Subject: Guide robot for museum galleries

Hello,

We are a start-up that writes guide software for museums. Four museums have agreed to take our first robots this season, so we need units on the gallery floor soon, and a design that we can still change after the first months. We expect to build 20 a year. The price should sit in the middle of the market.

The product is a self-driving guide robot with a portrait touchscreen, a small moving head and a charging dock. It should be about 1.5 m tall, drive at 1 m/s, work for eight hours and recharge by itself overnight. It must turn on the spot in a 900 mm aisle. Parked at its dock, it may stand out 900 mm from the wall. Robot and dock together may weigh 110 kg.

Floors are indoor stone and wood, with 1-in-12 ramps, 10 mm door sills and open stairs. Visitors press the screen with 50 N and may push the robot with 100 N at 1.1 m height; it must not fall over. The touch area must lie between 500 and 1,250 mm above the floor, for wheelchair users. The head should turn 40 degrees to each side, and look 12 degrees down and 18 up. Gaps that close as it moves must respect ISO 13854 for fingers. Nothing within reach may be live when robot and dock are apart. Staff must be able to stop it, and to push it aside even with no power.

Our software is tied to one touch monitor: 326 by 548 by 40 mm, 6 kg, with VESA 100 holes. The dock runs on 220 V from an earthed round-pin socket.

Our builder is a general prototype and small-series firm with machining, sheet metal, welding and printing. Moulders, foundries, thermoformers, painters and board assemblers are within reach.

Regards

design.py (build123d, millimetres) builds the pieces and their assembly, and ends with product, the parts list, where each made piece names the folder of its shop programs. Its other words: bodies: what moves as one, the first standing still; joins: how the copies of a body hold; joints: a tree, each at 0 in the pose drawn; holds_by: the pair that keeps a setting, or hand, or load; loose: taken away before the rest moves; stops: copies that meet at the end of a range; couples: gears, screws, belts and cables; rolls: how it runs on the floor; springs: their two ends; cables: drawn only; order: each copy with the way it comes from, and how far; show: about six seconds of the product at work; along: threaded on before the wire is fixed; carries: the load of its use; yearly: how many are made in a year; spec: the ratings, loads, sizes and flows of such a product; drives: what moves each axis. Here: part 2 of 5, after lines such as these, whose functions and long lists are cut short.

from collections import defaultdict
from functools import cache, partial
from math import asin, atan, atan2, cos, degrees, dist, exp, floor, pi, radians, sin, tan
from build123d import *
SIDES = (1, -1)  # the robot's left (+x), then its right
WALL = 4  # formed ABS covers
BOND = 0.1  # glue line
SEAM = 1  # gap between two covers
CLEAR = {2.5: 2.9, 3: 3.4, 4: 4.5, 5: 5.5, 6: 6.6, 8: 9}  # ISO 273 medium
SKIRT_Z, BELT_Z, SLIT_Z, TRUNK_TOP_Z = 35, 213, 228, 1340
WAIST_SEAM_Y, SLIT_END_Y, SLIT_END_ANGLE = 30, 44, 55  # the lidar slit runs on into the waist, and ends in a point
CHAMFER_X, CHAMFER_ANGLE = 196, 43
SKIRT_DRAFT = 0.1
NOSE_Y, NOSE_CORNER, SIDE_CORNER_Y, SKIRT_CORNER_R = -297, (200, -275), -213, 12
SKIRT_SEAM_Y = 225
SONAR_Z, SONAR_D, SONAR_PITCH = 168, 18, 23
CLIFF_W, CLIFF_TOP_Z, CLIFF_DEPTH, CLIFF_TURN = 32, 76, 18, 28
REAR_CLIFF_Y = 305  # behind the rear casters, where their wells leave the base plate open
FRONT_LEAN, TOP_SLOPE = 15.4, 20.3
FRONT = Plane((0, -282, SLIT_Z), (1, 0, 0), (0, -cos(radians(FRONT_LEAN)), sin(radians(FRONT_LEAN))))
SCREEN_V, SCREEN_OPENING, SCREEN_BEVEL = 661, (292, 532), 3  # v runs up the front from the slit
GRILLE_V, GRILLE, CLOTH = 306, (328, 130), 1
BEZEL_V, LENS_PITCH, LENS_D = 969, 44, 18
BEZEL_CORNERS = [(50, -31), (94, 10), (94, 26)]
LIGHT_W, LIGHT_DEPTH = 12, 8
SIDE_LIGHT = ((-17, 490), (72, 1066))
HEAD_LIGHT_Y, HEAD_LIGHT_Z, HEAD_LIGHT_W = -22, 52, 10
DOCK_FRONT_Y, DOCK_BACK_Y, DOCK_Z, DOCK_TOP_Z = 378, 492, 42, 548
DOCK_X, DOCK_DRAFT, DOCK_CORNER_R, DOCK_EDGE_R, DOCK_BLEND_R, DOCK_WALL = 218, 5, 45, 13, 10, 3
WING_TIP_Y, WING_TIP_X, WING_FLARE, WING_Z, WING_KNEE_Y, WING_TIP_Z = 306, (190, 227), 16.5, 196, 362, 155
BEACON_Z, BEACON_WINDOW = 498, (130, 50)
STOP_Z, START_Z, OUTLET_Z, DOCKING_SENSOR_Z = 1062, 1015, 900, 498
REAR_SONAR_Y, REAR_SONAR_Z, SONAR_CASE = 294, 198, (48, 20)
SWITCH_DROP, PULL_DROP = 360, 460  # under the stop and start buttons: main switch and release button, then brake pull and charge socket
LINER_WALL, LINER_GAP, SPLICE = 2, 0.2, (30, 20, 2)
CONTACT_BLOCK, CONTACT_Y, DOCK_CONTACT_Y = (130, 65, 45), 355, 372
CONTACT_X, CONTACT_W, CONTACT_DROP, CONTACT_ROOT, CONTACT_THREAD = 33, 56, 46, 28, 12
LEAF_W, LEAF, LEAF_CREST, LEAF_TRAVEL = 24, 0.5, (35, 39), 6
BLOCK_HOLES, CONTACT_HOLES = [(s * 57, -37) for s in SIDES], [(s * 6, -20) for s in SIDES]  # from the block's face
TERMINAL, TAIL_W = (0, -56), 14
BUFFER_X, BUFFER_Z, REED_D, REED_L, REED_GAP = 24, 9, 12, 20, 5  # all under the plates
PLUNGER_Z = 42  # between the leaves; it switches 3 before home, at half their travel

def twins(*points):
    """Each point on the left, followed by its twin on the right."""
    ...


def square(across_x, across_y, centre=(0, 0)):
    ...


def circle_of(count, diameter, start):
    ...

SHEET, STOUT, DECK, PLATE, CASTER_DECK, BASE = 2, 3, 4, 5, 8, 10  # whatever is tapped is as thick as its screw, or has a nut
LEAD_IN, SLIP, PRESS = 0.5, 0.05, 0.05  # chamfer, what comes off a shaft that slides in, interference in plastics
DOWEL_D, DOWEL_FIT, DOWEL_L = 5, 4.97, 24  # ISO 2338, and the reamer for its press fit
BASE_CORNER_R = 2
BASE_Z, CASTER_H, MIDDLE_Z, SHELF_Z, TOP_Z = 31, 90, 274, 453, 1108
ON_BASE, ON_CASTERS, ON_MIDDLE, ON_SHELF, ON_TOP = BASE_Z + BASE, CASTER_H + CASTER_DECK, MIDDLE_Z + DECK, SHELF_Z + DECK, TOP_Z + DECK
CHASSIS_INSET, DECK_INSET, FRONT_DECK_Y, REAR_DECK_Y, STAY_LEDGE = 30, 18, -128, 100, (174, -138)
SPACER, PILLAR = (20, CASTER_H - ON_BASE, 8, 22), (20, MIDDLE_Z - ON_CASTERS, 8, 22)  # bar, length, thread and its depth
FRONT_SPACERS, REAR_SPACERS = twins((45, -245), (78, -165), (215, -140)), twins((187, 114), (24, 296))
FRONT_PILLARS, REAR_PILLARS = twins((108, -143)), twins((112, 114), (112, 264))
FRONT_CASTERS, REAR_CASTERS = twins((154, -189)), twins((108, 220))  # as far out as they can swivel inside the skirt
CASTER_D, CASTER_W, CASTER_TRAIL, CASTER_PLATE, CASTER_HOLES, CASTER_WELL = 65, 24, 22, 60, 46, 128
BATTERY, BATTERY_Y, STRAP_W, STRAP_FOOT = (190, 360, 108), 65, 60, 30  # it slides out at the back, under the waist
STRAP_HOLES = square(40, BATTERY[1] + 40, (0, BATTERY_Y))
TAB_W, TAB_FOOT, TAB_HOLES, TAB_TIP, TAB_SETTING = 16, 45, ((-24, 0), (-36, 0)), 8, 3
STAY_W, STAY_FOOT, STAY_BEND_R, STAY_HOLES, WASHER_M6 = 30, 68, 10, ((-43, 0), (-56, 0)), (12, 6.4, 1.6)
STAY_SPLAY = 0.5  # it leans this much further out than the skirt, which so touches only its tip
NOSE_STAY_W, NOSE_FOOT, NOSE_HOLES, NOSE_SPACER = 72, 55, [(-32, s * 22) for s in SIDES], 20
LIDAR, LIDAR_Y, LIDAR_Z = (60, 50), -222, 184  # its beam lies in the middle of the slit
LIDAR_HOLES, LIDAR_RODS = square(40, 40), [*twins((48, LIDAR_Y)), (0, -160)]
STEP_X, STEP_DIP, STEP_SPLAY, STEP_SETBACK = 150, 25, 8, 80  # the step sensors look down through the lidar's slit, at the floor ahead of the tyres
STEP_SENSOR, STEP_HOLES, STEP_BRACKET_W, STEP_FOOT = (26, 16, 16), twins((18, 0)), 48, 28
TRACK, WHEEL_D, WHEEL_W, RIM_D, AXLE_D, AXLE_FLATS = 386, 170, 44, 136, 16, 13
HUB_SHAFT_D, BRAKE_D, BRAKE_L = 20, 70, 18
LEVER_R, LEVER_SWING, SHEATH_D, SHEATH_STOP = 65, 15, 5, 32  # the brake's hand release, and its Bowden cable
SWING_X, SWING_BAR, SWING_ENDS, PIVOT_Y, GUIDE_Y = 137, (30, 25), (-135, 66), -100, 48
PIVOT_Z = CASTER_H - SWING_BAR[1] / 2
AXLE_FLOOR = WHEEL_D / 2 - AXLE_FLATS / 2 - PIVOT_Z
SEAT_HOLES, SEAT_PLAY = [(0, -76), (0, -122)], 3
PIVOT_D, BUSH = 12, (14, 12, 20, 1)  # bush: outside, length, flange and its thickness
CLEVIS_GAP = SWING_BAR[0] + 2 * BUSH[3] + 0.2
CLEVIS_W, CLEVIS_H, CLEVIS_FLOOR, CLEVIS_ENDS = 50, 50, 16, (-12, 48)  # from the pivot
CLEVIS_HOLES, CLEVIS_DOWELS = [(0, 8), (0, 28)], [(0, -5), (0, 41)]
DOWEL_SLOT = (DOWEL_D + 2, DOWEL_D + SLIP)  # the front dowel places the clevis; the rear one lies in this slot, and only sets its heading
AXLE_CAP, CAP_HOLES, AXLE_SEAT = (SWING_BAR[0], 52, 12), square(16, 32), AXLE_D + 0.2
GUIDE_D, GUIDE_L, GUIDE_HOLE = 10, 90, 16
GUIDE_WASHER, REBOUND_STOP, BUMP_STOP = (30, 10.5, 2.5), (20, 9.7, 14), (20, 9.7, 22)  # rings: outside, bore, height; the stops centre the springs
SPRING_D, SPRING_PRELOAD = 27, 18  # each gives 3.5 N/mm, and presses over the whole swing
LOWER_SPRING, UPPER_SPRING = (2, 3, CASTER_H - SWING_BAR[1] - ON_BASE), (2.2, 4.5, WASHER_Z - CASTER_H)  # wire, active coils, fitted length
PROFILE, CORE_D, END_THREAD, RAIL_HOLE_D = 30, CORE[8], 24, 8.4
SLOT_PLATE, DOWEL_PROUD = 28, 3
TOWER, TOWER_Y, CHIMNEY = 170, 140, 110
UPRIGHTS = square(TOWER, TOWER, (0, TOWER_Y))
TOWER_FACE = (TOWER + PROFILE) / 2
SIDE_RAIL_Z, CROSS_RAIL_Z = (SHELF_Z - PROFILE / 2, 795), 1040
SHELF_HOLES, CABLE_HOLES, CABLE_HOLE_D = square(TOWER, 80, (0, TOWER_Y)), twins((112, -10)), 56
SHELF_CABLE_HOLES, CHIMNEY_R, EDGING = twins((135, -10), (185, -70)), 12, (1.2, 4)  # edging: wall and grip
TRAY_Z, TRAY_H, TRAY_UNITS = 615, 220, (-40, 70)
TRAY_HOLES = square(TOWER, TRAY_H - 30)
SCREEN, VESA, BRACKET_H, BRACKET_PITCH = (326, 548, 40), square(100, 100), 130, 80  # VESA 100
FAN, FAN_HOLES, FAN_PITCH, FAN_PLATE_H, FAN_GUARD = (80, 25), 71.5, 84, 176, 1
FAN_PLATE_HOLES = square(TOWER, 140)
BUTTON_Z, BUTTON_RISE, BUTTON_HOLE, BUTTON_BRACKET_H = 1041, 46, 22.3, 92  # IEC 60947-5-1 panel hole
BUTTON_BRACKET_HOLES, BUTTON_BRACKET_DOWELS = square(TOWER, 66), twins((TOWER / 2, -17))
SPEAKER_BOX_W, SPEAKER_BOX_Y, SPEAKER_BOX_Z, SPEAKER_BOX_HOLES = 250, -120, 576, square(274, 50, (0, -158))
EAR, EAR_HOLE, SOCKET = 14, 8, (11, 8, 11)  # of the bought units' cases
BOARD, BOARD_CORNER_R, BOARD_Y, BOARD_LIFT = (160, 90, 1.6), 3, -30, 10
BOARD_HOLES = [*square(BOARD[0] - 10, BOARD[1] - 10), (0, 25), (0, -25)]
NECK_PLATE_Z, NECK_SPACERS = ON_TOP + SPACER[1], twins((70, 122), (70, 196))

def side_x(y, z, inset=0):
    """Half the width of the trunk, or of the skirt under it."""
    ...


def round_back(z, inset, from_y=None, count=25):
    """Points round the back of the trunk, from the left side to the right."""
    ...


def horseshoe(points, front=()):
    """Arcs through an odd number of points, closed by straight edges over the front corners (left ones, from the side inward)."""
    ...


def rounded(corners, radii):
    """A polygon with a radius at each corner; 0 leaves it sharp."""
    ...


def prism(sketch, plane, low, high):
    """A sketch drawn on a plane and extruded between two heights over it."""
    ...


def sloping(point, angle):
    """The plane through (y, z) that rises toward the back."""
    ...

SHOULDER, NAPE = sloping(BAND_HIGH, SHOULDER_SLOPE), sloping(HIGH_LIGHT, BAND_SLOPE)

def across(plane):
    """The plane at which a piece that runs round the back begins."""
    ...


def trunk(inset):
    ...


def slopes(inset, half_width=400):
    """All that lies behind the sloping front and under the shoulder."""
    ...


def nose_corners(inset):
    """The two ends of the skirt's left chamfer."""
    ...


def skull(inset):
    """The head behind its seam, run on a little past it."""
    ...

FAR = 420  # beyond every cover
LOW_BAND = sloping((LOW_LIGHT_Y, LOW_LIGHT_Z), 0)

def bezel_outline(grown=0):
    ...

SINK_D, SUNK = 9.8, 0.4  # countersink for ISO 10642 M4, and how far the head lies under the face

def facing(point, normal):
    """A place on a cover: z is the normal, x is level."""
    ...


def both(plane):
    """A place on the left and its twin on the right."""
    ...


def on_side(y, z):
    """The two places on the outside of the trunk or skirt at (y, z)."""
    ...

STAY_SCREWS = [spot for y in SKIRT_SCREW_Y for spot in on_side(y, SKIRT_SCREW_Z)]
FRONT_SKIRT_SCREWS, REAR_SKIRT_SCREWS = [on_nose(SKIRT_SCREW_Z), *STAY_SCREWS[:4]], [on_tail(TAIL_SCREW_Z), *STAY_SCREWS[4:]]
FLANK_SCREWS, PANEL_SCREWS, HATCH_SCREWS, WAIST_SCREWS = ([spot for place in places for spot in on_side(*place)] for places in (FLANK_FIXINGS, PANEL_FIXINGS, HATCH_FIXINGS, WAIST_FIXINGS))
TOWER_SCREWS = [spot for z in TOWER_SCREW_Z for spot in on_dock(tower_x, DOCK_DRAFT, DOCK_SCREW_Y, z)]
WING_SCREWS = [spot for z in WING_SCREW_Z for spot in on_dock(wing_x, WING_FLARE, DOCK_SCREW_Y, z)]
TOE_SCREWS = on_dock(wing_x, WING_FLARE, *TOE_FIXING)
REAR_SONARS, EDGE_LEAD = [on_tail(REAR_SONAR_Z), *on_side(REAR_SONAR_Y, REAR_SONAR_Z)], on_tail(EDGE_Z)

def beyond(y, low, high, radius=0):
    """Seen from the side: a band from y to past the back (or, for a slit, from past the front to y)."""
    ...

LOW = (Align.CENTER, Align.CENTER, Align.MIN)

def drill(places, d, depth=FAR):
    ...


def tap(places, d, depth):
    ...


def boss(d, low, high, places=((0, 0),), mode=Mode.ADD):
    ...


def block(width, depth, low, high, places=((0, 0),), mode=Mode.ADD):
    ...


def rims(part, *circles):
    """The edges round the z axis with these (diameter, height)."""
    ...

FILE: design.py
def bent(corners, thickness=SHEET, radius=None):
    """The section of a bent strip. The corners follow one face, and the metal lies on their left."""
    points = [Vector(corner) for corner in corners]
    runs = [(b - a).normalized() for a, b in zip(points, points[1:])]
    turns = list(zip(runs[:1] + runs, runs + runs[-1:]))
    other_face = [point + Vector(0, 0, 1).cross(a + b) * (thickness / (1 + a.dot(b))) for point, (a, b) in zip(points, turns)]
    near, far = ([0, *[(radius or thickness) + thickness * (hand * a.cross(b).Z > 0) for a, b in turns[1:-1]], 0] for hand in SIDES)
    return rounded(points + other_face[::-1], near + far[::-1])


def ring(outside, bore, height, lead_in=0):
    with BuildPart() as part:
        boss(outside, 0, height)
        Hole(bore / 2)
        if lead_in:
            chamfer(part.edges().filter_by(GeomType.CIRCLE), lead_in)
    return part.part


def post(d, length, thread, depth):
    """Round bar, tapped from both ends."""
    with BuildPart() as part:
        boss(d, 0, length)
        chamfer(part.edges().filter_by(GeomType.CIRCLE), LEAD_IN)
        tap([(0, 0, 0), (0, 0, length)], thread, depth)
    return part.part


def level(z):
    return Plane.XY.offset(z)


def turned_over(plane):
    return Plane(plane.origin, plane.x_dir, -plane.z_dir)


def on(plane, points=((0, 0),), lift=0, turn=0):
    """Places at points of a plane."""
    return [Plane(plane.location * Pos(x, y, lift) * Rot(0, 0, turn)) for x, y in points]


def under(plane, points=((0, 0),), lift=0):
    return [turned_over(place) for place in on(plane, points, lift)]


def each(planes, points=((0, 0),), lift=0):
    return [place for plane in planes for place in on(plane, points, lift)]


def within(plane, *places):
    return [Plane(plane.location * place.location) for place in places]


def seen_from(plane, places):
    return [tuple(plane.to_local_coords(place.origin))[:2] for place in places]


# ---------------------------------------------------------------- fittings of the covers

SIDE_LIGHT_DEPTH, LED_W, LED_T = 5, 10, 2
HEAD_BAND = sloping((HEAD_LIGHT_Y, HEAD_LIGHT_Z - HEAD_LIGHT_W / 2), 0)
BEZEL = on(FRONT, [(0, BEZEL_V)])[0]
LENSES, CAMERA_HOLES, CAMERA_SET = twins((LENS_PITCH / 2, 0)), twins((56, 0)), 13
SPLICE_FIXINGS = {"skirt": [(SKIRT_SEAM_Y, 76)], "waist": [(WAIST_SEAM_Y, ON_MIDDLE)], "rear cover": [(WAIST_SEAM_Y, 345), (WAIST_SEAM_Y, 415), (108, 1143)]}


def side_light_place(side):
    low, high = (Vector(side * side_x(y, z), y, z) for y, z in SIDE_LIGHT)
    run = (high - low).normalized()
    return Plane((low + high) / 2, run, run.cross(Vector(side, 0, 0)).cross(run)).offset(-SIDE_LIGHT_DEPTH)


def band(form, plane, outer, inner, height):
    """A flat strip between two depths under a cover, from the plane's origin round the back."""
    middle = plane.offset(height / 2)
    outside, inside = (middle.to_local_coords(form(inset).intersect(Face.make_rect(2 * FAR, 4 * FAR, middle)).face()) for inset in (outer, inner))
    with BuildSketch() as strip:
        Rectangle(2 * FAR, FAR, align=(Align.CENTER, Align.MIN))
        add(outside, mode=Mode.INTERSECT)
        add(inside, mode=Mode.SUBTRACT)
    return prism(strip.sketch, Plane.XY, 0, height)


def make_low_light():
    return band(trunk, LOW_BAND, 0, LIGHT_DEPTH, LIGHT_W)


def make_high_light():
    return band(trunk, NAPE, 0, LIGHT_DEPTH, LIGHT_W)


def make_head_light():
    return band(skull, HEAD_BAND, 0, LIGHT_DEPTH, HEAD_LIGHT_W)


def make_low_led_strip():
    return band(trunk, LOW_BAND, LIGHT_DEPTH + BOND, LIGHT_DEPTH + LED_T, LIGHT_W)


def make_high_led_strip():
    return band(trunk, NAPE, LIGHT_DEPTH + BOND, LIGHT_DEPTH + LED_T, LIGHT_W)


def make_head_led_strip():
    return band(skull, HEAD_BAND, LIGHT_DEPTH + BOND, LIGHT_DEPTH + LED_T, HEAD_LIGHT_W)


SIDE_LIGHT_L = dist(*SIDE_LIGHT)


@cache
def make_side_light():
    with BuildPart() as part:
        with BuildSketch():
            SlotCenterToCenter(SIDE_LIGHT_L, LIGHT_W)
        extrude(amount=SIDE_LIGHT_DEPTH)
    return part.part


@cache
def make_side_led_strip():
    with BuildPart() as part:
        block(SIDE_LIGHT_L - 44, LED_W, -LED_T, 0)
    return part.part


@cache
def make_splice():
    with BuildPart() as part:
        with BuildSketch():
            RectangleRounded(*SPLICE[:2], 6)
        extrude(amount=SPLICE[2])
    return part.part


def make_grille_cloth():
    with BuildPart() as part:
        with BuildSketch():
            SlotOverall(*GRILLE)
        extrude(amount=CLOTH)
    return part.part


def make_camera_bezel():
    """It follows the brow, stands a little proud of it, and has a flared well for each lens."""
    with BuildPart() as flange:
        add(prism(bezel_outline(5), FRONT, -25, 5))
        add(slopes(WALL + BOND), mode=Mode.INTERSECT)
        split(bisect_by=across(BEZEL).offset(BEZEL_CORNERS[0][1] - 2))
    with BuildPart() as part:
        add(prism(bezel_outline(), FRONT, -25, 5))
        add(slopes(-1.2), mode=Mode.INTERSECT)
        add(flange.part)
        add(slopes(WALL + 2.5), mode=Mode.SUBTRACT)
        block(94, 42, -CAMERA_SET + 3, -6, [BEZEL])
        block(124, 26, -CAMERA_SET, -6, [BEZEL])
        for lens in on(BEZEL, LENSES):
            for depth, size, radius in ((-2, (42, 38), 8), (7, (LENS_D + 4, LENS_D + 4), 10)):
                with BuildSketch(lens.offset(-depth)):
                    RectangleRounded(*size, radius)
            loft(ruled=True, mode=Mode.SUBTRACT)
        drill(on(BEZEL, LENSES), LENS_D + 0.4)
        drill(on(BEZEL, CAMERA_HOLES, -CAMERA_SET), 4, 6)
    return part.part


@cache
def make_cliff_pocket():
    """The recess under a floor sensor, at a front or rear corner of the skirt."""
    low, face = SKIRT_Z - CLIFF_TOP_Z, -CLIFF_W / 2 * tan(radians(CHAMFER_ANGLE - CLIFF_TURN))
    with BuildPart() as part:
        add(prism(rounded([(0, face), (low, face + SKIRT_DRAFT * low), (low, -CLIFF_DEPTH - 2), (0, -CLIFF_DEPTH - 2)], ()), Plane.YZ, -CLIFF_W / 2, CLIFF_W / 2))
        block(CLIFF_W - 3, -low, -CLIFF_DEPTH, 0, [(0, low / 2 - 1.5)], Mode.SUBTRACT)
        block(12.4, 6, -CLIFF_DEPTH + 1, -CLIFF_DEPTH + 9.4, mode=Mode.SUBTRACT)
    return part.part


# ---------------------------------------------------------------- tabs that carry the covers


def sag(spot, width):
    """How far the trunk's wall curves away from the middle of a flat piece."""
    y, z = spot.origin.Y, spot.origin.Z
    if not spot.origin.X or y > WING_TIP_Y and spot.z_dir.Y < 0:  # the nose, the tail and the dock are flat
        return 0
    a, b, c = (side_x(y - WALL * spot.z_dir.Y + step, z, WALL) for step in (-1, 0, 1))
    return 0.05 + width**2 / 8 * (2 * b - a - c) / (1 + (c - a) ** 2 / 4) ** 1.5


def tab_frame(spot, deck, wall=WALL, splay=0):
    """The place of a tab (its heel on the deck, x toward the cover), the height of its screw and the lean of its leg."""
    inner = spot.offset(-wall - sag(spot, TAB_W)).origin
    height, rise = (inner - deck.origin).dot(deck.z_dir), spot.z_dir.dot(deck.z_dir)
    lean = floor(2 * degrees(asin(rise)) + 0.01) / 2 - splay
    out = (spot.z_dir - deck.z_dir * rise).normalized()
    return Plane(inner + (out * tan(radians(lean)) - deck.z_dir) * height, out, deck.z_dir), round(height, 1), lean


def angle_piece(spot, deck, wall, width, thickness, foot):
    """A foot on the deck, and a leg that is tapped for the cover's screw."""
    _, height, lean = tab_frame(spot, deck, wall)
    slope = tan(radians(lean))
    with BuildPart() as part:
        add(prism(bent([(-foot, 0), (0, 0), (-(height + TAB_TIP) * slope, height + TAB_TIP)], thickness), Plane.XZ, -width / 2, width / 2))
        drill([Plane((-height * slope, 0, height), z_dir=(1, 0, slope))], 4, thickness + 1)
    return part.part


def cover_tab(spots, deck, wall=WALL):
    with BuildPart() as part:
        add(angle_piece(spots[0], deck, wall, TAB_W, DECK, TAB_FOOT))
        with BuildSketch() as slots, Locations(*TAB_HOLES):  # the tab is set to its cover
            SlotCenterToCenter(TAB_SETTING, CLEAR[4])
        extrude(slots.sketch, DECK, mode=Mode.SUBTRACT)
    return part.part


NOSE_FIXING = (FRONT_SKIRT_SCREWS[0], level(ON_CASTERS), WALL + NOSE_SPACER)
NOSE_STAY = tab_frame(*NOSE_FIXING)[0]


def make_nose_stay():
    """It takes a knock on the nose into the front deck, by a spacer that reaches over the sonar: 160 MPa at 500 N."""
    with BuildPart() as part:
        add(angle_piece(*NOSE_FIXING, NOSE_STAY_W, PLATE, NOSE_FOOT))
        drill(NOSE_HOLES, CLEAR[6])
    return part.part


STAY_FIXING = (level(ON_CASTERS), WALL + BOND, STAY_SPLAY)
STAYS = [tab_frame(spot, *STAY_FIXING)[0] for spot in STAY_SCREWS]


@cache
def make_skirt_stay():
    """It takes a kick on the skirt into a deck: 140 MPa in the bend and 180 beside the slot, with 500 N on one stay alone."""
    _, height, lean = tab_frame(STAY_SCREWS[0], *STAY_FIXING)
    slope, top, root = tan(radians(lean)), height + TAB_TIP, 2 * STAY_BEND_R
    half = [(STAY_W / 2, 0), (STAY_W / 2, root), (TAB_W / 2, height), (TAB_W / 2, top + CASTER_DECK)]
    near, far = map(Vector, STAY_HOLES)
    with BuildPart() as part:
        add(prism(bent([(-STAY_FOOT, 0), (0, 0), (-top * slope, top)], CASTER_DECK, STAY_BEND_R), Plane.XZ, -STAY_W, STAY_W))
        add(prism(rounded(half + [(-y, z) for y, z in reversed(half)], ()), Plane.YZ, -FAR, FAR), mode=Mode.INTERSECT)
        drill([Plane((-height * slope, 0, height), z_dir=(1, 0, slope))], 4, CASTER_DECK + 1)
        with BuildSketch(), Locations((near + far) / 2):  # the stay is set to the skirt
            SlotCenterToCenter((near - far).length + TAB_SETTING, CLEAR[6])
        extrude(amount=CASTER_DECK, mode=Mode.SUBTRACT)
    return part.part


DOCK_BACK = Plane((0, DOCK_BACK_Y - DECK, 0), (1, 0, 0), (0, -1, 0))
TABS = {
    "Tail tab": (REAR_SKIRT_SCREWS[:1], level(ON_BASE), WALL + BOND),
    "Lower flank tab": (FLANK_SCREWS[:2], turned_over(level(MIDDLE_Z))),
    "Waist tab": (WAIST_SCREWS, turned_over(level(MIDDLE_Z))),
    "Apron tab": (PANEL_SCREWS[:2], turned_over(level(SHELF_Z))),
    "Lower hatch tab": (HATCH_SCREWS[:2], level(ON_SHELF)),
    "Upper hatch tab": (HATCH_SCREWS[2:], turned_over(level(TOP_Z))),
    "Panel tab": (PANEL_SCREWS[2:], turned_over(level(TOP_Z))),
    "Upper flank tab": (FLANK_SCREWS[2:], level(ON_TOP)),
    "Tower tab": (TOWER_SCREWS, DOCK_BACK, DOCK_WALL),
    "Wing tab": (WING_SCREWS, DOCK_BACK, DOCK_WALL),
    "Toe tab": (TOE_SCREWS, level(DOCK_Z), DOCK_WALL),
}


def tab_places(*names):
    return [tab_frame(spot, *TABS[name][1:])[0] for name in names for spot in TABS[name][0]]


def tab_screws(*names):
    return each(tab_places(*names), TAB_HOLES, DECK)


def make_tail_tab():
    return cover_tab(*TABS["Tail tab"])


@cache
def make_lower_flank_tab():
    return cover_tab(*TABS["Lower flank tab"])


@cache
def make_waist_tab():
    return cover_tab(*TABS["Waist tab"])


@cache
def make_apron_tab():
    return cover_tab(*TABS["Apron tab"])


@cache
def make_lower_hatch_tab():
    return cover_tab(*TABS["Lower hatch tab"])


@cache
def make_upper_hatch_tab():
    return cover_tab(*TABS["Upper hatch tab"])


@cache
def make_panel_tab():
    return cover_tab(*TABS["Panel tab"])


@cache
def make_upper_flank_tab():
    return cover_tab(*TABS["Upper flank tab"])


@cache
def make_tower_tab():
    return cover_tab(*TABS["Tower tab"])


@cache
def make_wing_tab():
    return cover_tab(*TABS["Wing tab"])


@cache
def make_toe_tab():
    return cover_tab(*TABS["Toe tab"])


# ---------------------------------------------------------------- electronics sold as units

TRAYS = [Plane((side * TOWER_FACE, TOWER_Y, TRAY_Z), (0, 1, 0), (side, 0, 0)) for side in SIDES]  # the right one is upside down
UNITS = {  # case, sockets along its +y face, place
    "Motor driver": ((150, 97, 31), 8, *on(level(ON_MIDDLE), [(0, -135)])),
    "Contactor": ((56, 44, 60), 3, *on(level(ON_MIDDLE), [(-175, -135)])),
    "Inertial sensor": ((36, 30, 16), 1, *on(level(ON_MIDDLE), [(0, 40)])),
    "Converter 19 V": ((74, 60, 32), 3, *on(level(ON_MIDDLE), [(160, 115)], turn=90)),
    "Converter 12 V": ((74, 60, 32), 5, *on(level(ON_MIDDLE), [(-160, 115)], turn=-90)),
    "Converter 24 V": ((74, 60, 32), 1, *on(level(ON_MIDDLE), [(172, -125)])),
    "Charge diode": ((36, 30, 16), 2, *on(*under(level(MIDDLE_Z), [(66, 262)]), turn=180)),
    "Safety relay": ((114, 44, 40), 6, *on(*under(level(SHELF_Z), [(0, BOARD_Y)]), turn=180)),
    "Breaker": ((60, 40, 40), 3, *on(level(ON_SHELF), [(-152, 112)], turn=-90)),
    "Docking sensor": ((40, 30, 52), 1, *on(level(ON_SHELF), [(0, 262)], turn=180)),
    "Navigation computer": ((112, 112, 51), 6, *on(TRAYS[0], [(0, TRAY_UNITS[0])], DECK, 180)),
    "Router": ((90, 60, 25), 4, *on(TRAYS[0], [(0, TRAY_UNITS[1])], DECK)),
    "Interface computer": ((112, 112, 36), 7, *on(TRAYS[1], [(0, TRAY_UNITS[0])], DECK, 180)),
    "Amplifier": ((90, 60, 28), 4, *on(TRAYS[1], [(0, TRAY_UNITS[1])], DECK)),
    "Charger": ((170, 115, 50), 3, *on(DOCK_BACK, [(0, 290)], turn=180)),
    "Charge relay": ((90, 60, 30), 6, *on(DOCK_BACK, [(140, 150)], turn=90)),
    "Beacon": ((60, 36, 90), 1, *on(DOCK_BACK, [(0, BEACON_Z)], turn=180)),
}


def ear_holes(name):
    width, depth, _ = UNITS[name][0]
    return square(width + 2 * EAR_HOLE, depth - 20) if depth > 60 else twins((width / 2 + EAR_HOLE, 0))


def unit_screws(*names):
    return [place for name in names for place in on(UNITS[name][2], ear_holes(name), SHEET)]


def unit_sockets(name):
    (width, depth, height), count, _ = UNITS[name]
    return [facing((width * ((k + 0.5) / count - 0.5), depth / 2, height / 2), (0, 1, 0)) for k in range(count)]


def sockets(places):
    """Keyed sockets, each with its plug in."""
    block(SOCKET[0], SOCKET[2], -1, SOCKET[1], places)
    block(3, 2, -1, SOCKET[1] - 2, each(places, [(0, SOCKET[2] / 2)]))


def unit_case(name, finned=False):
    width, depth, height = UNITS[name][0]
    with BuildPart() as part:
        with BuildSketch():
            RectangleRounded(width + 2 * EAR, depth, 3)
        extrude(amount=SHEET)
        block(width, depth, 0, height)
        if finned:
            block(4, depth, height - 6, height, [(8 * k, 0) for k in range(1 - width // 16, width // 16)], Mode.SUBTRACT)
        drill(ear_holes(name), CLEAR[4])
        sockets(unit_sockets(name))
    return part.part


def make_motor_driver():
    return unit_case("Motor driver", finned=True)


def make_contactor():
    return unit_case("Contactor")


def make_inertial_sensor():
    return unit_case("Inertial sensor")


def make_converter_19_v():
    return unit_case("Converter 19 V", finned=True)


def make_converter_12_v():
    return unit_case("Converter 12 V", finned=True)


def make_converter_24_v():
    return unit_case("Converter 24 V", finned=True)


def make_charge_diode():
    return unit_case("Charge diode")


def make_safety_relay():
    return unit_case("Safety relay")


def make_navigation_computer():
    return unit_case("Navigation computer", finned=True)


def make_router():
    return unit_case("Router")


def make_interface_computer():
    return unit_case("Interface computer", finned=True)


def make_amplifier():
    return unit_case("Amplifier", finned=True)


def make_charger():
    return unit_case("Charger", finned=True)


def make_charge_relay():
    return unit_case("Charge relay")


def make_breaker():
    height = UNITS["Breaker"][0][2]
    with BuildPart() as part:
        add(unit_case("Breaker"))
        block(24, 12, height, height + 6)
    return part.part


def make_docking_sensor():
    with BuildPart() as part:
        add(unit_case("Docking sensor"))
        boss(14, 0, 29, [Plane.XZ.shift_origin((0, 0, DOCKING_SENSOR_Z - ON_SHELF))])
    return part.part


def make_beacon():
    height = UNITS["Beacon"][0][2]
    with BuildPart() as part:
        add(unit_case("Beacon"))
        boss(10, height, height + 12, [(-20, 0), (0, 0), (20, 0)])
    return part.part


# ---------------------------------------------------------------- chassis


def chassis_outline():
    (x, y), corner = nose_corners(CHASSIS_INSET)
    return horseshoe(round_back(BELT_Z, CHASSIS_INSET, corner[1], 17), [(x + 24, y + 22), (x - 30, y - 6), (70, NOSE_Y + CHASSIS_INSET + 3)])


def deck_outline(z):
    """It follows the trunk, round the shaft in which the harness climbs."""
    front = FRONT.origin.Y + (z - SLIT_Z) * tan(radians(FRONT_LEAN)) + DECK_INSET
    corner = CHAMFER_X - DECK_INSET / 2
    side = front + (side_x(front + 30, z, DECK_INSET) - corner) * tan(radians(CHAMFER_ANGLE))
    with BuildSketch() as outline:
        add(horseshoe(round_back(z, DECK_INSET, side, 17), [(corner, front)]))
        with Locations((0, TOWER_Y)):
            RectangleRounded(CHIMNEY, CHIMNEY, CHIMNEY_R, mode=Mode.SUBTRACT)
    return outline.sketch


CLEVISES = on(level(ON_BASE), twins((SWING_X, PIVOT_Y)))
BASE_DOWEL_HOLES, BASE_DOWEL_SLOTS = (twins((SWING_X + x, PIVOT_Y + y)) for x, y in CLEVIS_DOWELS)
SUNK_SCREWS = REAR_SPACERS[2:]  # the battery slides over them


def sink_d(d):
    """Countersink for an ISO 10642 head that lies a little under the face."""
    return 2.24 * d + 2 * SUNK


def caster_holes(casters):
    return [hole for caster in casters for hole in square(CASTER_HOLES, CASTER_HOLES, caster)]


def sharp_corners(wire):
    edges = wire.order_edges()
    return [wire.vertices().sort_by_distance(a @ 1)[0] for a, b in zip(edges, [*edges[1:], edges[0]]) if (a % 1).get_angle(b % 0) > 20]


def base_blank():
    with BuildPart() as part:
        with BuildSketch() as outline:
            add(chassis_outline())
            with Locations(*twins((TRACK / 2 + WHEEL_W / 2, 0))):
                RectangleRounded(2 * WHEEL_W + 12, WHEEL_D, 8, mode=Mode.SUBTRACT)
            for caster in map(Vector, FRONT_CASTERS + REAR_CASTERS):
                SlotCenterPoint(2 * caster, caster, CASTER_WELL, mode=Mode.SUBTRACT)
            fillet(sharp_corners(outline.wire()), BASE_CORNER_R)
        extrude(amount=BASE)
        drill(FRONT_SPACERS + REAR_SPACERS + plan(each(CLEVISES, CLEVIS_HOLES)), CLEAR[8])
        drill(twins((SWING_X, GUIDE_Y)), 8)
        drill(tab_screws("Tail tab"), 4)
    return part.part

def make_base_plate():
    with BuildPart() as part:
        add(base_blank())
        drill(BASE_DOWEL_HOLES, DOWEL_D)
        with BuildSketch(), Locations(*BASE_DOWEL_SLOTS):
            SlotOverall(*DOWEL_SLOT, rotation=90)
        extrude(amount=BASE, mode=Mode.SUBTRACT)
    return part.part


def make_front_deck():
    x, y = FRONT_CASTERS[0]
    inner, outer, front = SWING_X - SWING_BAR[0] / 2 - SEAT_PLAY, x + CASTER_PLATE / 2 + SEAT_PLAY, y - CASTER_PLATE / 2 - SEAT_PLAY
    notch = [(inner, FRONT_DECK_Y), (inner, front), (outer, front), (outer, y + CASTER_PLATE / 2 + SEAT_PLAY), STAY_LEDGE, (STAY_LEDGE[0], 0)]
    with BuildPart() as part:
        with BuildSketch():
            add(chassis_outline())
            split(bisect_by=Plane.XZ.offset(REAR_DECK_Y - 4))
            add(rounded(notch + [(-x, y) for x, y in reversed(notch)], [6] * 12), mode=Mode.SUBTRACT)
        extrude(amount=CASTER_DECK)
        drill(FRONT_SPACERS + FRONT_PILLARS, CLEAR[8])
        drill(STRAP_HOLES[2:], 5)
        drill(LIDAR_RODS + plan(on(NOSE_STAY, NOSE_HOLES)), 6)
        drill(each(STAYS[:2], STAY_HOLES), 6)
    return part.part


def make_rear_deck():
    with BuildPart() as part:
        with BuildSketch():
            add(chassis_outline())
            split(bisect_by=Plane.XZ.offset(-REAR_DECK_Y), keep=Keep.BOTTOM)
            with Locations((0, REAR_DECK_Y)):
                RectangleRounded(BATTERY[0] - 20, 160, 20, mode=Mode.SUBTRACT)
        extrude(amount=CASTER_DECK)
        drill(REAR_SPACERS + REAR_PILLARS, CLEAR[8])
        with Locations(*on(level(CASTER_DECK), SUNK_SCREWS)):
            CounterSinkHole(CLEAR[8] / 2, sink_d(8) / 2, counter_sink_angle=90)
        drill(caster_holes(REAR_CASTERS), 6)
        drill(plan(on(ROBOT_CONTACTS, BLOCK_HOLES)) + STRAP_HOLES[:2], 5)
        drill(each(STAYS[2:], STAY_HOLES), 6)
    return part.part


@cache
def make_spacer():
    return post(*SPACER)


@cache
def make_pillar():
    return post(*PILLAR)


@cache
def make_caster_plate():
    with BuildPart() as part:
        with BuildSketch(level(CASTER_H)):
            RectangleRounded(CASTER_PLATE, CASTER_PLATE, 6)
        extrude(amount=-2.5)
        for d, low, high in ((40, 7.5, 0), (10, 11, 0), (16, 13, 10.3)):
            boss(d, CASTER_H - low, CASTER_H - high)
        drill(caster_holes([(0, 0)]), CLEAR[6])
    return part.part


CASTER_AXLE = Plane((0, -CASTER_TRAIL, CASTER_D / 2), (0, 1, 0), (1, 0, 0))


@cache
def make_caster_fork():
    crown, half = CASTER_H - 7.6, CASTER_W / 2 + 0.3
    cheek = rounded([(15, crown), (-20, crown), (-CASTER_TRAIL - 10, CASTER_D / 2 - 9), (-CASTER_TRAIL + 7, CASTER_D / 2 - 9)], (0, 0, 6, 6))
    with BuildPart() as part:
        add(prism(cheek, Plane.YZ, -half - 2.5, half + 2.5))
        block(2 * half, 2 * CASTER_D, 0, crown - 2.6, mode=Mode.SUBTRACT)
        boss(42, crown - 2.6, crown)
        Hole(5.05)
        boss(8, -half - 3.5, half + 3.5, [CASTER_AXLE])
    return part.part


@cache
def make_caster_wheel():
    with BuildPart() as part:
        boss(CASTER_D, -CASTER_W / 2, CASTER_W / 2, [CASTER_AXLE])
        fillet(part.edges().filter_by(GeomType.CIRCLE), 6)
        drill([CASTER_AXLE], 8.1)
    return part.part


AXLE_END = SWING_X - SWING_BAR[0] / 2 - TRACK / 2


@cache
def make_hub_stator():
    """The wound core on its fixed axle; z points outward, and the lead leaves through the axle's inner end."""
    with BuildPart() as part:
        boss(AXLE_D, AXLE_END, AXLE_END + SWING_BAR[0])
        block(AXLE_D, AXLE_FLATS, AXLE_END, 0, mode=Mode.INTERSECT)
        boss(HUB_SHAFT_D, AXLE_END + SWING_BAR[0], WHEEL_W / 2 - 3)
        boss(RIM_D - 18, -13, 13)
        drill([(0, 0, AXLE_END)], 7.5, 20)
    return part.part


BRAKE_BACK = -(WHEEL_W + 1) / 2 - BRAKE_L
BRAKE_SOCKET = facing((0, BRAKE_D / 2, BRAKE_BACK + BRAKE_L - 7), (0, 1, 0))
LEVER_PLANE = level(BRAKE_BACK + 3.5)
NIPPLE = facing(LEVER_PLANE.from_local_coords((0, LEVER_R)), (1, 0, 0))
HUBS = both(facing((TRACK / 2, 0, WHEEL_D / 2), (1, 0, 0)))


@cache
def make_hub_brake():
    """It sits on the fixed axle; springs press it shut, and its coil or its lever lifts it. It has a stop for the cable's sheath on either side."""
    with BuildPart() as part:
        boss(BRAKE_D, BRAKE_BACK, BRAKE_BACK + BRAKE_L)
        chamfer(part.edges().filter_by(GeomType.CIRCLE), 1)
        sockets([BRAKE_SOCKET])
        for side in SIDES:
            block(5, LEVER_R, -2.5, 5, on(LEVER_PLANE, [(side * SHEATH_STOP, LEVER_R / 2)]))
            boss(2 * SHEATH_D + 1, -4, 4, [NIPPLE.offset(side * SHEATH_STOP)])
        drill([NIPPLE], SHEATH_D + 0.2)
        boss(2 * HUB_SHAFT_D + 0.2, -1.6, 1.6, [LEVER_PLANE], Mode.SUBTRACT)
        with BuildSketch(LEVER_PLANE), PolarLocations(BRAKE_D / 4, 5, 90 - LEVER_SWING, 2 * LEVER_SWING, endpoint=True):
            Rectangle(BRAKE_D / 2 + 2, 2 * SHEATH_D)
        extrude(amount=1.6, both=True, mode=Mode.SUBTRACT)
        Hole(HUB_SHAFT_D / 2, FAR)
    return part.part


@cache
def make_release_lever():
    """Turned either way, it lifts the brake's armature on ball ramps; the brake's springs bring it back."""
    with BuildPart() as part:
        with BuildSketch(LEVER_PLANE):
            Circle(HUB_SHAFT_D)
            SlotCenterPoint((0, LEVER_R / 2), (0, LEVER_R), 2 * SHEATH_D)
            Circle(HUB_SHAFT_D / 2 + 1, mode=Mode.SUBTRACT)
        extrude(amount=1.5, both=True)
    return part.part


@cache
def make_hub_rotor():
    with BuildPart() as part:
        boss(RIM_D, -WHEEL_W / 2, WHEEL_W / 2)
        boss(RIM_D - 17, -13.2, 13.2, mode=Mode.SUBTRACT)
        boss(HUB_SHAFT_D + 0.1, -WHEEL_W, WHEEL_W / 2 - 2.5, mode=Mode.SUBTRACT)
        boss(26, WHEEL_W / 2 - 4, WHEEL_W, circle_of(6, 84, 0), Mode.SUBTRACT)
    return part.part


@cache
def make_tyre():
    with BuildPart() as part:
        with BuildSketch(Plane.XZ):
            add(rounded([(RIM_D / 2, -WHEEL_W / 2), (WHEEL_D / 2, -WHEEL_W / 2), (WHEEL_D / 2, WHEEL_W / 2), (RIM_D / 2, WHEEL_W / 2)], (0, 9, 9, 0)))
            with Locations((WHEEL_D / 2, 0)), GridLocations(0, 13, 1, 2):
                Rectangle(5, 3, mode=Mode.SUBTRACT)
        revolve(axis=Axis.Z)
    return part.part


def bore_across(width, y, z, d):
    """A reamed bore along x, with a lead-in at each end."""
    with Locations(*[facing((s * width / 2, y, z), (s, 0, 0)) for s in SIDES]):
        CounterSinkHole(d / 2, d / 2 + LEAD_IN, counter_sink_angle=90)


@cache
def make_swing_arm():
    """Its origin is under the axle, level with the pivot."""
    width, height = SWING_BAR
    with BuildPart() as part:
        with BuildSketch(Plane.YZ) as side:
            add(beyond(SWING_ENDS, -height / 2, height / 2))
            add(beyond((-AXLE_SEAT / 2, AXLE_SEAT / 2), AXLE_FLOOR, height), mode=Mode.SUBTRACT)
            chamfer(side.vertices().filter_by(lambda corner: abs(corner.X) < AXLE_D and corner.Y > 1), LEAD_IN)
        extrude(amount=width / 2, both=True)
        bore_across(width, PIVOT_Y, 0, BUSH[0])
        drill(CAP_HOLES, 6)
        drill(SEAT_HOLES, 8)
        drill([(0, GUIDE_Y)], GUIDE_HOLE)
    return part.part


@cache
def make_caster_seat():
    """It carries the front caster on the swing arm's nose, and is turned over for the right side."""
    x, y = FRONT_CASTERS[0][0] - SWING_X, FRONT_CASTERS[0][1]
    half, pad, root = SWING_BAR[0] / 2, CASTER_PLATE / 2, SEAT_HOLES[0][1] + 13
    corners = [(-half, root), (-half, y - pad), (x + pad, y - pad), (x + pad, y + pad), (half, PIVOT_Y + CLEVIS_ENDS[0] - 8), (half, root)]
    with BuildPart() as part:
        add(prism(rounded(corners, [6] * 6), Plane.XY, 0, CASTER_DECK))
        drill(SEAT_HOLES, CLEAR[8])
        drill(caster_holes([(x, y)]), 6)
    return part.part


@cache
def make_axle_cap():
    """It bears on the axle's flat and stays clear of the arm, so all the screws' pull clamps the axle: 125 MPa at 4 kN a screw."""
    with BuildPart() as part:
        Box(*AXLE_CAP, align=LOW)
        drill(CAP_HOLES, CLEAR[6])
    return part.part


@cache
def make_clevis():
    with BuildPart() as part:
        with BuildSketch(Plane.XZ.offset(-CLEVIS_ENDS[1])) as front:
            Rectangle(CLEVIS_W, CLEVIS_H, align=(Align.CENTER, Align.MIN))
            add(beyond((-CLEVIS_GAP / 2, CLEVIS_GAP / 2), CLEVIS_FLOOR, CLEVIS_H), mode=Mode.SUBTRACT)
            chamfer(front.vertices().filter_by(lambda corner: abs(corner.X) < CLEVIS_W / 2 - 1 and corner.Y > CLEVIS_H - 1), 2 * LEAD_IN)
        extrude(amount=CLEVIS_ENDS[1] - CLEVIS_ENDS[0])
        bore_across(CLEVIS_W, 0, PIVOT_Z - ON_BASE, PIVOT_D)
        drill(CLEVIS_HOLES, 8, CLEVIS_FLOOR)
        drill(CLEVIS_DOWELS, DOWEL_FIT, CLEVIS_FLOOR)  # the dowels set the wheel's heading
    return part.part


CLIP_GROOVE, CLIP_WIDTH, CLIP_T, PIN_HEAD, PIN_L = 9, 1.3, 1.1, (16, 3), CLEVIS_W + 5  # DIN 6799 9


@cache
def make_pivot_pin():
    with BuildPart() as part:
        boss(PIN_HEAD[0], -PIN_HEAD[1], 0)
        boss(PIVOT_D - SLIP, 0, CLEVIS_W)
        boss(CLIP_GROOVE, 0, PIN_L)
        boss(PIVOT_D - SLIP, CLEVIS_W + CLIP_WIDTH, PIN_L)
        chamfer(rims(part, (PIVOT_D - SLIP, PIN_L)), 2 * LEAD_IN)
    return part.part


@cache
def make_pivot_bush():
    outside, length, flange, thick = BUSH
    with BuildPart() as part:
        boss(flange, 0, thick)
        boss(outside + PRESS, thick - length, 0)
        Hole(PIVOT_D / 2)
    return part.part


@cache
def make_pivot_clip():
    with BuildPart() as part:
        add(ring(18.5, CLIP_GROOVE, CLIP_T))
        block(10, 7.6, 0, CLIP_T, [(5, 0)], Mode.SUBTRACT)
    return part.part


@cache
def make_guide_washer():
    return ring(*GUIDE_WASHER)


@cache
def make_rebound_stop():
    return ring(*REBOUND_STOP)


@cache
def make_bump_stop():
    return ring(*BUMP_STOP)


def coil(wire, _, length):
    return ring(SPRING_D, SPRING_D - 2 * wire, length)


@cache
def make_lower_spring():
    return coil(*LOWER_SPRING)


@cache
def make_upper_spring():
    return coil(*UPPER_SPRING)


BATTERY_PLACE = on(level(ON_CASTERS + SHEET), [(0, BATTERY_Y)])[0]
BATTERY_SOCKETS = [facing((x, BATTERY[1] / 2, BATTERY[2] - 16), (0, 1, 0)) for x in (-70, -45, 75, 45, 60)]  # output, charge minus, charge plus, gauge, hand charger
PULL_LOOPS = both(facing((62, BATTERY[1] / 2, 40), (0, 1, 0)))


def make_battery():
    with BuildPart() as part:
        Box(*BATTERY, align=LOW)
        fillet(part.edges(), 4)
        sockets(BATTERY_SOCKETS)
        block(52, 20, 0, 24, PULL_LOOPS)
        block(48, 20, 0, 22, PULL_LOOPS, Mode.SUBTRACT)
    return part.part


def make_battery_tray():
    """A channel from the front deck to the rear one, where a tongue between the skirt's stays carries the strap."""
    side, reach = BATTERY[0] / 2 + SHEET + 0.5, BATTERY[1] / 2
    with BuildPart() as part:
        add(prism(bent([(-side, 25), (-side, 0), (side, 0), (side, 25)]), Plane.XZ, -BATTERY_Y - reach, -BATTERY_Y + reach + STRAP_FOOT))
        block(STRAP_W, 2 * STRAP_FOOT, 0, SHEET, [(0, BATTERY_Y + reach)])
        drill([(0, BATTERY_Y + s * 70) for s in SIDES], 100)
        drill(STRAP_HOLES, CLEAR[5])
    return part.part


@cache
def make_battery_strap():
    half, height = BATTERY[1] / 2, BATTERY[2]
    with BuildPart() as part:
        add(prism(bent([(half - STRAP_FOOT, height), (half, height), (half, 0), (half + STRAP_FOOT, 0)]), Plane.YZ, -STRAP_W / 2, STRAP_W / 2))
        drill([(x, y - BATTERY_Y) for x, y in STRAP_HOLES[:2]], CLEAR[5])
    return part.part


LIDAR_PLACE = on(level(LIDAR_Z), [(0, LIDAR_Y)])[0]
LIDAR_SOCKETS = both(facing((18, LIDAR[0] / 2, 14), (0, 1, 0)))


def make_lidar_plate():
    """It is levelled on three rods, and touches no cover."""
    corners = [(60, LIDAR_Y - 36), (60, LIDAR_Y + 20), (12, LIDAR_RODS[2][1] + 12)]
    with BuildPart() as part:
        add(prism(rounded(corners + [(-x, y) for x, y in reversed(corners)], [6] * 6), Plane.XY, 0, DECK))
        drill(LIDAR_RODS, CLEAR[6])
        drill([(x, y + LIDAR_Y) for x, y in LIDAR_HOLES], CLEAR[3])
    return part.part


def make_lidar():
    with BuildPart() as part:
        with BuildSketch():
            RectangleRounded(LIDAR[0], LIDAR[0], 5)
        extrude(amount=27)
        boss(LIDAR[0] - 6, 27, LIDAR[1])
        fillet(rims(part, (LIDAR[0] - 6, LIDAR[1])), 4)
        drill(LIDAR_HOLES, 3, 6)
        sockets(LIDAR_SOCKETS)
    return part.part


SONAR_SOCKETS = [Plane((s * SONAR_CASE[0] / 2, 0, -WALL - 7), (0, 1, 0), (s, 0, 0)) for s in SIDES]
REAR_SONAR_PLACES = [spot.offset(0.3 - sag(spot, SONAR_CASE[0]) if spot.origin.X else -0.3) for spot in REAR_SONARS]  # the case's ends lie on the curved wall
REAR_CLIFFS = [  # the pocket's front edges lie flush with the curved wall
    facing((spot.origin.X, spot.origin.Y, CLIFF_TOP_Z), (spot.z_dir.X, spot.z_dir.Y, 0)).offset(CLIFF_W / 2 * tan(radians(CHAMFER_ANGLE - CLIFF_TURN)) - sag(spot, CLIFF_W))
    for spot in on_side(REAR_CLIFF_Y, CLIFF_TOP_Z)
]


@cache
def make_sonar():
    with BuildPart() as part:
        block(*SONAR_CASE, -WALL - 14, -WALL - 0.4)
        boss(SONAR_D - 2 * BOND, -WALL - 1, -0.6, twins((SONAR_PITCH / 2, 0)))
        boss(SONAR_D - 4, -2, 0, twins((SONAR_PITCH / 2, 0)), Mode.SUBTRACT)
        block(10, 7, 0, 3, SONAR_SOCKETS)
    return part.part


@cache
def make_cliff_sensor():
    with BuildPart() as part:
        block(CLIFF_W - 4, 6, -CLIFF_DEPTH + BOND, -4, [(0, -4.6)])
        block(12, 14, -CLIFF_DEPTH + 1.2, -CLIFF_DEPTH + 9.2, [(0, 1)])
    return part.part


STEP_PLACES = [on(level((BELT_Z + SLIT_Z) / 2), [(side * STEP_X, FRONT.origin.Y)], turn=side * STEP_SPLAY)[0] for side in SIDES]  # where the beams pass the slit
STEP_SEAT = facing((0, 0, 0), (0, -cos(radians(STEP_DIP)), -sin(radians(STEP_DIP)))).offset(-STEP_SETBACK)
STEP_HEEL = STEP_SEAT.from_local_coords((0, (MIDDLE_Z - STOUT - STEP_PLACES[0].origin.Z - STEP_SEAT.origin.Z) / cos(radians(STEP_DIP))))
STEP_SCREWS = under(level(STEP_HEEL.Z), twins((10, STEP_HEEL.Y - STEP_FOOT + TAB_TIP)))
STEP_SENSORS = [within(place, STEP_SEAT)[0] for place in STEP_PLACES]
STEP_FIXINGS = [screw for place in STEP_PLACES for screw in within(place, *STEP_SCREWS)]
STEP_SOCKET = turned_over(Plane.XY)


@cache
def make_step_bracket():
    """It hangs under the middle deck, wholly above the lidar's plane; the sensor's plug passes through it."""
    toe = STEP_SEAT.from_local_coords((0, -STEP_SENSOR[1] / 2 - STOUT))
    corners = [(STEP_HEEL.Y - STEP_FOOT, STEP_HEEL.Z), (STEP_HEEL.Y, STEP_HEEL.Z), (toe.Y, toe.Z)]
    with BuildPart() as part:
        add(prism(bent(corners, STOUT), Plane.YZ, -STEP_BRACKET_W / 2, STEP_BRACKET_W / 2))
        drill(STEP_SCREWS, CLEAR[4], STOUT)
        drill(on(STEP_SEAT, STEP_HOLES), 3, STOUT)
        drill([STEP_SEAT], 12, STOUT)
    return part.part


@cache
def make_step_sensor():
    width, height, depth = STEP_SENSOR
    with BuildPart() as part:
        block(STEP_BRACKET_W - 4, height, 0, SHEET)
        block(width, height, 0, depth)
        drill(on(level(depth), twins((width / 4, 0))), 9, 1)
        drill(STEP_HOLES, CLEAR[3])
        block(8, 5, 0, SOCKET[1], [STEP_SOCKET])
    return part.part


# ---------------------------------------------------------------- charging contacts

ROBOT_CONTACTS = on(level(ON_CASTERS), [(0, CONTACT_Y)])[0]
LUG_MOUTH = facing((0, 16, 2.2), (0, 1, 0))
DOCK_CONTACTS = on(level(ON_CASTERS), [(0, DOCK_CONTACT_Y)], turn=180)[0]
CONTACTS = twins((CONTACT_X, 0))
BUFFER_HOLES = both(facing((BUFFER_X, 0, BUFFER_Z), (0, 1, 0)))
REED_SEAT = facing((0, 0, BUFFER_Z), (0, 1, 0))  # the reed switch in the dock, its magnet in the robot
PLUNGER_SEAT = facing((0, 0, PLUNGER_Z), (0, 1, 0))  # empty in the robot's block


@cache
def make_contact_block():
    width, height, depth = CONTACT_BLOCK
    with BuildPart() as part:
        block(width, depth, 0, height, [(0, -depth / 2)])
        drill(BLOCK_HOLES, CLEAR[5])
        tap(each(on(level(height), CONTACTS), CONTACT_HOLES) + BUFFER_HOLES, 4, CONTACT_THREAD)
        with Locations(REED_SEAT, PLUNGER_SEAT):
            CounterSinkHole(REED_D / 2, REED_D / 2 + LEAD_IN, counter_sink_angle=90)
    return part.part


@cache
def make_dock_buffer():
    """The robot backs its block against two of these, under its plates, and so presses the leaves in by their travel."""
    with BuildPart() as part:
        boss(14, 0, DOCK_CONTACT_Y - CONTACT_Y)
        boss(4, -10, 0)
    return part.part


def make_docking_magnet():
    with BuildPart() as part:
        boss(REED_D + PRESS, -REED_L, 0)
    return part.part


def make_reed_switch():
    """Only a short collar under its head is tight."""
    with BuildPart() as part:
        boss(REED_D - 0.2, -REED_L, 0)
        boss(REED_D + PRESS, -5, 0)
        boss(REED_D + 3, 0, DOCK_CONTACT_Y - CONTACT_Y - REED_GAP)
    return part.part


def make_plunger_switch():
    reach = DOCK_CONTACT_Y - CONTACT_Y - 2 * SHEET
    with BuildPart() as part:
        boss(REED_D - 0.2, -REED_L, 0)
        boss(REED_D + PRESS, -5, 0)
        boss(REED_D + 3, 0, SHEET)
        boss(6, 0, reach)
        boss(16, reach - STOUT, reach)
    return part.part


def contact(face, width, thickness, radius=None):
    """Its tail stands out behind the block, so that the terminal screw clamps nothing but metal."""
    with BuildPart() as part:
        add(prism(bent([(-CONTACT_ROOT, 0), *face], thickness, radius), Plane.YZ, -width / 2, width / 2))
        with BuildSketch():
            SlotCenterPoint((0, (TERMINAL[1] - CONTACT_ROOT) / 2), TERMINAL, TAIL_W)
        extrude(amount=thickness)
        drill([*CONTACT_HOLES, TERMINAL], CLEAR[4])
    return part.part


@cache
def make_contact_plate():
    return contact([(SHEET, 0), (SHEET, -CONTACT_DROP)], CONTACT_W, SHEET)


@cache
def make_contact_leaf():
    reach = DOCK_CONTACT_Y - CONTACT_Y - 2 * SHEET - LEAF
    return contact([(3, 0), *[(reach, -drop) for drop in LEAF_CREST], (reach - 4, 1 - CONTACT_DROP)], LEAF_W, LEAF, 3 * LEAF)


# ---------------------------------------------------------------- upper frame

MIDDLE_UNITS = ("Motor driver", "Contactor", "Inertial sensor", "Converter 19 V", "Converter 12 V", "Converter 24 V")
SHELF_UNITS = ("Safety relay", "Breaker", "Docking sensor")
BOARD_PLACE = on(level(ON_SHELF + BOARD_LIFT), [(0, BOARD_Y)])[0]


def plan(places):
    return seen_from(Plane.XY, places)


def make_middle_deck():
    """An ear on each side backs the lap of flank and waist."""
    ears = [tab_frame(spot, Plane.XY.offset(ON_MIDDLE), WALL + SPLICE[2] + SEAM / 2)[0].offset(-ON_MIDDLE) for spot in on_side(*SPLICE_FIXINGS["waist"][0])]
    with BuildPart() as part:
        extrude(deck_outline(ON_MIDDLE), DECK)
        block(DECK_INSET, SPLICE[0], 0, DECK, each(ears, [(-DECK_INSET / 2, 0)]))
        drill(FRONT_PILLARS + REAR_PILLARS + UPRIGHTS, CLEAR[8])
        drill([*CABLE_HOLES, *twins((185, -30)), (0, 270)], CABLE_HOLE_D)
        drill(plan(tab_screws("Lower flank tab", "Waist tab") + unit_screws(*MIDDLE_UNITS, "Charge diode") + STEP_FIXINGS), 4)
    return part.part


def make_shelf():
    with BuildPart() as part:
        extrude(deck_outline(ON_SHELF), DECK)
        with BuildSketch(), Locations(*UPRIGHTS):
            RectangleRounded(PROFILE + 1, PROFILE + 1, 2)
        extrude(amount=DECK, mode=Mode.SUBTRACT)
        drill(SHELF_HOLES, CLEAR[6])
        drill(SHELF_CABLE_HOLES, CABLE_HOLE_D)
        drill(plan(tab_screws("Apron tab", "Lower hatch tab") + unit_screws(*SHELF_UNITS)) + SPEAKER_BOX_HOLES, 4)
        drill(plan(on(BOARD_PLACE, BOARD_HOLES)), 3)
    return part.part


def make_top_plate():
    with BuildPart() as part:
        with BuildSketch():
            add(deck_outline(ON_TOP))
            add(beyond((-SCREEN[0] / 2 - 2, SCREEN[0] / 2 + 2), -FAR, 24, 6), mode=Mode.SUBTRACT)
        extrude(amount=DECK)
        drill(UPRIGHTS + NECK_SPACERS, CLEAR[8])
        drill(plan(tab_screws("Upper hatch tab", "Panel tab", "Upper flank tab")), 4)
    return part.part


def edging(opening):
    """U-strip that keeps the harness off a deck's cut edge."""
    wall, grip = EDGING
    with BuildPart() as part:
        extrude(opening(grip), DECK / 2 + wall, both=True)
        extrude(opening(grip) - opening(0), DECK / 2, both=True, mode=Mode.SUBTRACT)
        extrude(opening(-wall), DECK, both=True, mode=Mode.SUBTRACT)
    return part.part


def make_grommet():
    return edging(lambda grown: Face(Wire.make_circle(CABLE_HOLE_D / 2 + grown)))


def make_edge_strip():
    return edging(lambda grown: beyond((-CHIMNEY / 2 - grown, CHIMNEY / 2 + grown), -CHIMNEY / 2 - grown, CHIMNEY / 2 + grown, CHIMNEY_R + grown))


PROFILE_SIDE = [(15, -13.5), (15, -4.1), (12.8, -4.1), (12.8, -8.25), (9.6, -8.25), (6, -4.4), (6, 4.4), (9.6, 8.25), (12.8, 8.25), (12.8, 4.1), (15, 4.1), (15, 13.5)]
PROFILE_OUTLINE = [(c * x - s * y, s * x + c * y) for c, s in ((1, 0), (0, 1), (-1, 0), (0, -1)) for x, y in PROFILE_SIDE]
UPRIGHT_L, RAIL_L = TOP_Z - ON_MIDDLE, TOWER - PROFILE
RAIL_HOLES = [*[facing((0, -PROFILE / 2, z - ON_MIDDLE), (0, -1, 0)) for z in SIDE_RAIL_Z], facing((PROFILE / 2, 0, CROSS_RAIL_Z - ON_MIDDLE), (1, 0, 0))]


def profile(length):
    with BuildPart() as part:
        with BuildSketch():
            Polygon(*PROFILE_OUTLINE, align=None)
            Circle(CORE_D / 2, mode=Mode.SUBTRACT)
        extrude(amount=length)
        drill([(0, 0, 0), (0, 0, length)], 8, END_THREAD)
    return part.part


@cache
def make_upright():
    with BuildPart() as part:
        add(profile(UPRIGHT_L))
        drill(RAIL_HOLES, RAIL_HOLE_D)
        drill(UPRIGHT_DOWELS, DOWEL_FIT)
    return part.part


@cache
def make_rail():
    return profile(RAIL_L)


@cache
def make_slot_plate():
    """It spans the slot under a rail screw's head, and bears on the profile's corners."""
    with BuildPart() as part:
        with BuildSketch():
            RectangleRounded(SLOT_PLATE, SLOT_PLATE, 3)
        extrude(amount=DECK)
        Hole(RAIL_HOLE_D / 2)
    return part.part


@cache
def make_slot_nut():
    """Its origin is on the profile's face, and the slot runs along y; its sprung ball presses on the slot's floor and keeps it in place."""
    half = [(3.9, -0.6), (3.9, -2.2), (7.8, -2.2), (7.8, -5.2), (5.5, -7.6)]
    with BuildPart() as part:
        add(prism(rounded(half + [(-x, z) for x, z in reversed(half)], ()), Plane.XZ, -9, 9))
        with Locations((0, 6, -7)):
            Sphere(2)
        Hole(3)
    return part.part


@cache
def make_tray():
    with BuildPart() as part:
        with BuildSketch():
            RectangleRounded(2 * TOWER_FACE, TRAY_H, 6)
            for v, size in zip(TRAY_UNITS, ((90, 90), (70, 40))):
                with Locations((0, v)):
                    RectangleRounded(*size, 10, mode=Mode.SUBTRACT)
        extrude(amount=DECK)
        drill(TRAY_HOLES, CLEAR[6])
        drill(seen_from(TRAYS[0], unit_screws("Navigation computer", "Router")), 4)
    return part.part


SCREEN_BACK = on(FRONT, [(0, SCREEN_V)], -WALL - 0.3 - SCREEN[2])[0]
SCREEN_SOCKETS = under(Plane.XY, twins((20, -100)))
BRACKET_REACH = (TOWER_Y - TOWER / 2 - SCREEN_BACK.origin.Y) / cos(radians(FRONT_LEAN))
BRACKET_DOWELS = both(facing(SCREEN_BACK.offset(-BRACKET_REACH).origin + Vector(TOWER_FACE, 0, 0), (1, 0, 0)))
BRACKET_SCREWS = each(BRACKET_DOWELS, [(0, s * BRACKET_PITCH / 2) for s in SIDES])


def make_screen_bracket():
    """A level slot in each cheek slides onto a dowel, which sets the screen's height."""
    half, reach = TOWER_FACE, BRACKET_REACH + 24
    with BuildPart() as part:
        add(prism(bent([(-half, -reach), (-half, -SHEET), (half, -SHEET), (half, -reach)]), Plane.XZ, -BRACKET_H / 2, BRACKET_H / 2))
        drill(VESA, CLEAR[4])
        drill([(0, 0), Plane.YZ.shift_origin((0, 0, -BRACKET_REACH / 2))], 70)
        drill([SCREEN_BACK.location.inverse() * place.location for place in BRACKET_SCREWS[:2]], CLEAR[6])
        with BuildSketch(Plane.YZ), Locations(Pos(0, -BRACKET_REACH) * Rot(0, 0, FRONT_LEAN)):
            SlotCenterPoint((0, -PROFILE), (0, 0), DOWEL_D + 0.2)
        extrude(amount=FAR, both=True, mode=Mode.SUBTRACT)
    return part.part


def make_touchscreen():
    with BuildPart() as part:
        with BuildSketch():
            RectangleRounded(*SCREEN[:2], 4)
        extrude(amount=SCREEN[2])
        drill(VESA, 4, 10)
        sockets(SCREEN_SOCKETS)
    return part.part


FAN_PLATE, *BUTTON_BRACKETS = (facing((0, TOWER_Y + TOWER_FACE, z), (0, 1, 0)) for z in (OUTLET_Z, BUTTON_Z, BUTTON_Z - SWITCH_DROP, BUTTON_Z - PULL_DROP))
TOWER_DOWELS = BRACKET_DOWELS + each(BUTTON_BRACKETS, BUTTON_BRACKET_DOWELS)
UPRIGHT_DOWELS = [facing((0, 0, place.origin.Z - ON_MIDDLE), place.z_dir).offset(PROFILE / 2) for place in TOWER_DOWELS[::2]]  # all four are drilled alike
FANS = [(0, -FAN_PITCH / 2), (0, FAN_PITCH / 2)]
FAN_SCREWS = [hole for fan in FANS for hole in square(FAN_HOLES, FAN_HOLES, fan)]
FAN_SOCKET = Plane((FAN[0] / 2, 0, FAN[1] / 2), (0, 1, 0), (1, 0, 0))
BUTTONS, BUTTON_L = [(0, STOP_Z - BUTTON_Z), (0, START_Z - BUTTON_Z)], 34


def make_fan_plate():
    with BuildPart() as part:
        with BuildSketch():
            RectangleRounded(2 * TOWER_FACE, FAN_PLATE_H, 6)
        extrude(amount=DECK)
        drill(FANS, FAN[0] - 4)
        drill(FAN_SCREWS, 4)
        drill(FAN_PLATE_HOLES, CLEAR[6])
    return part.part
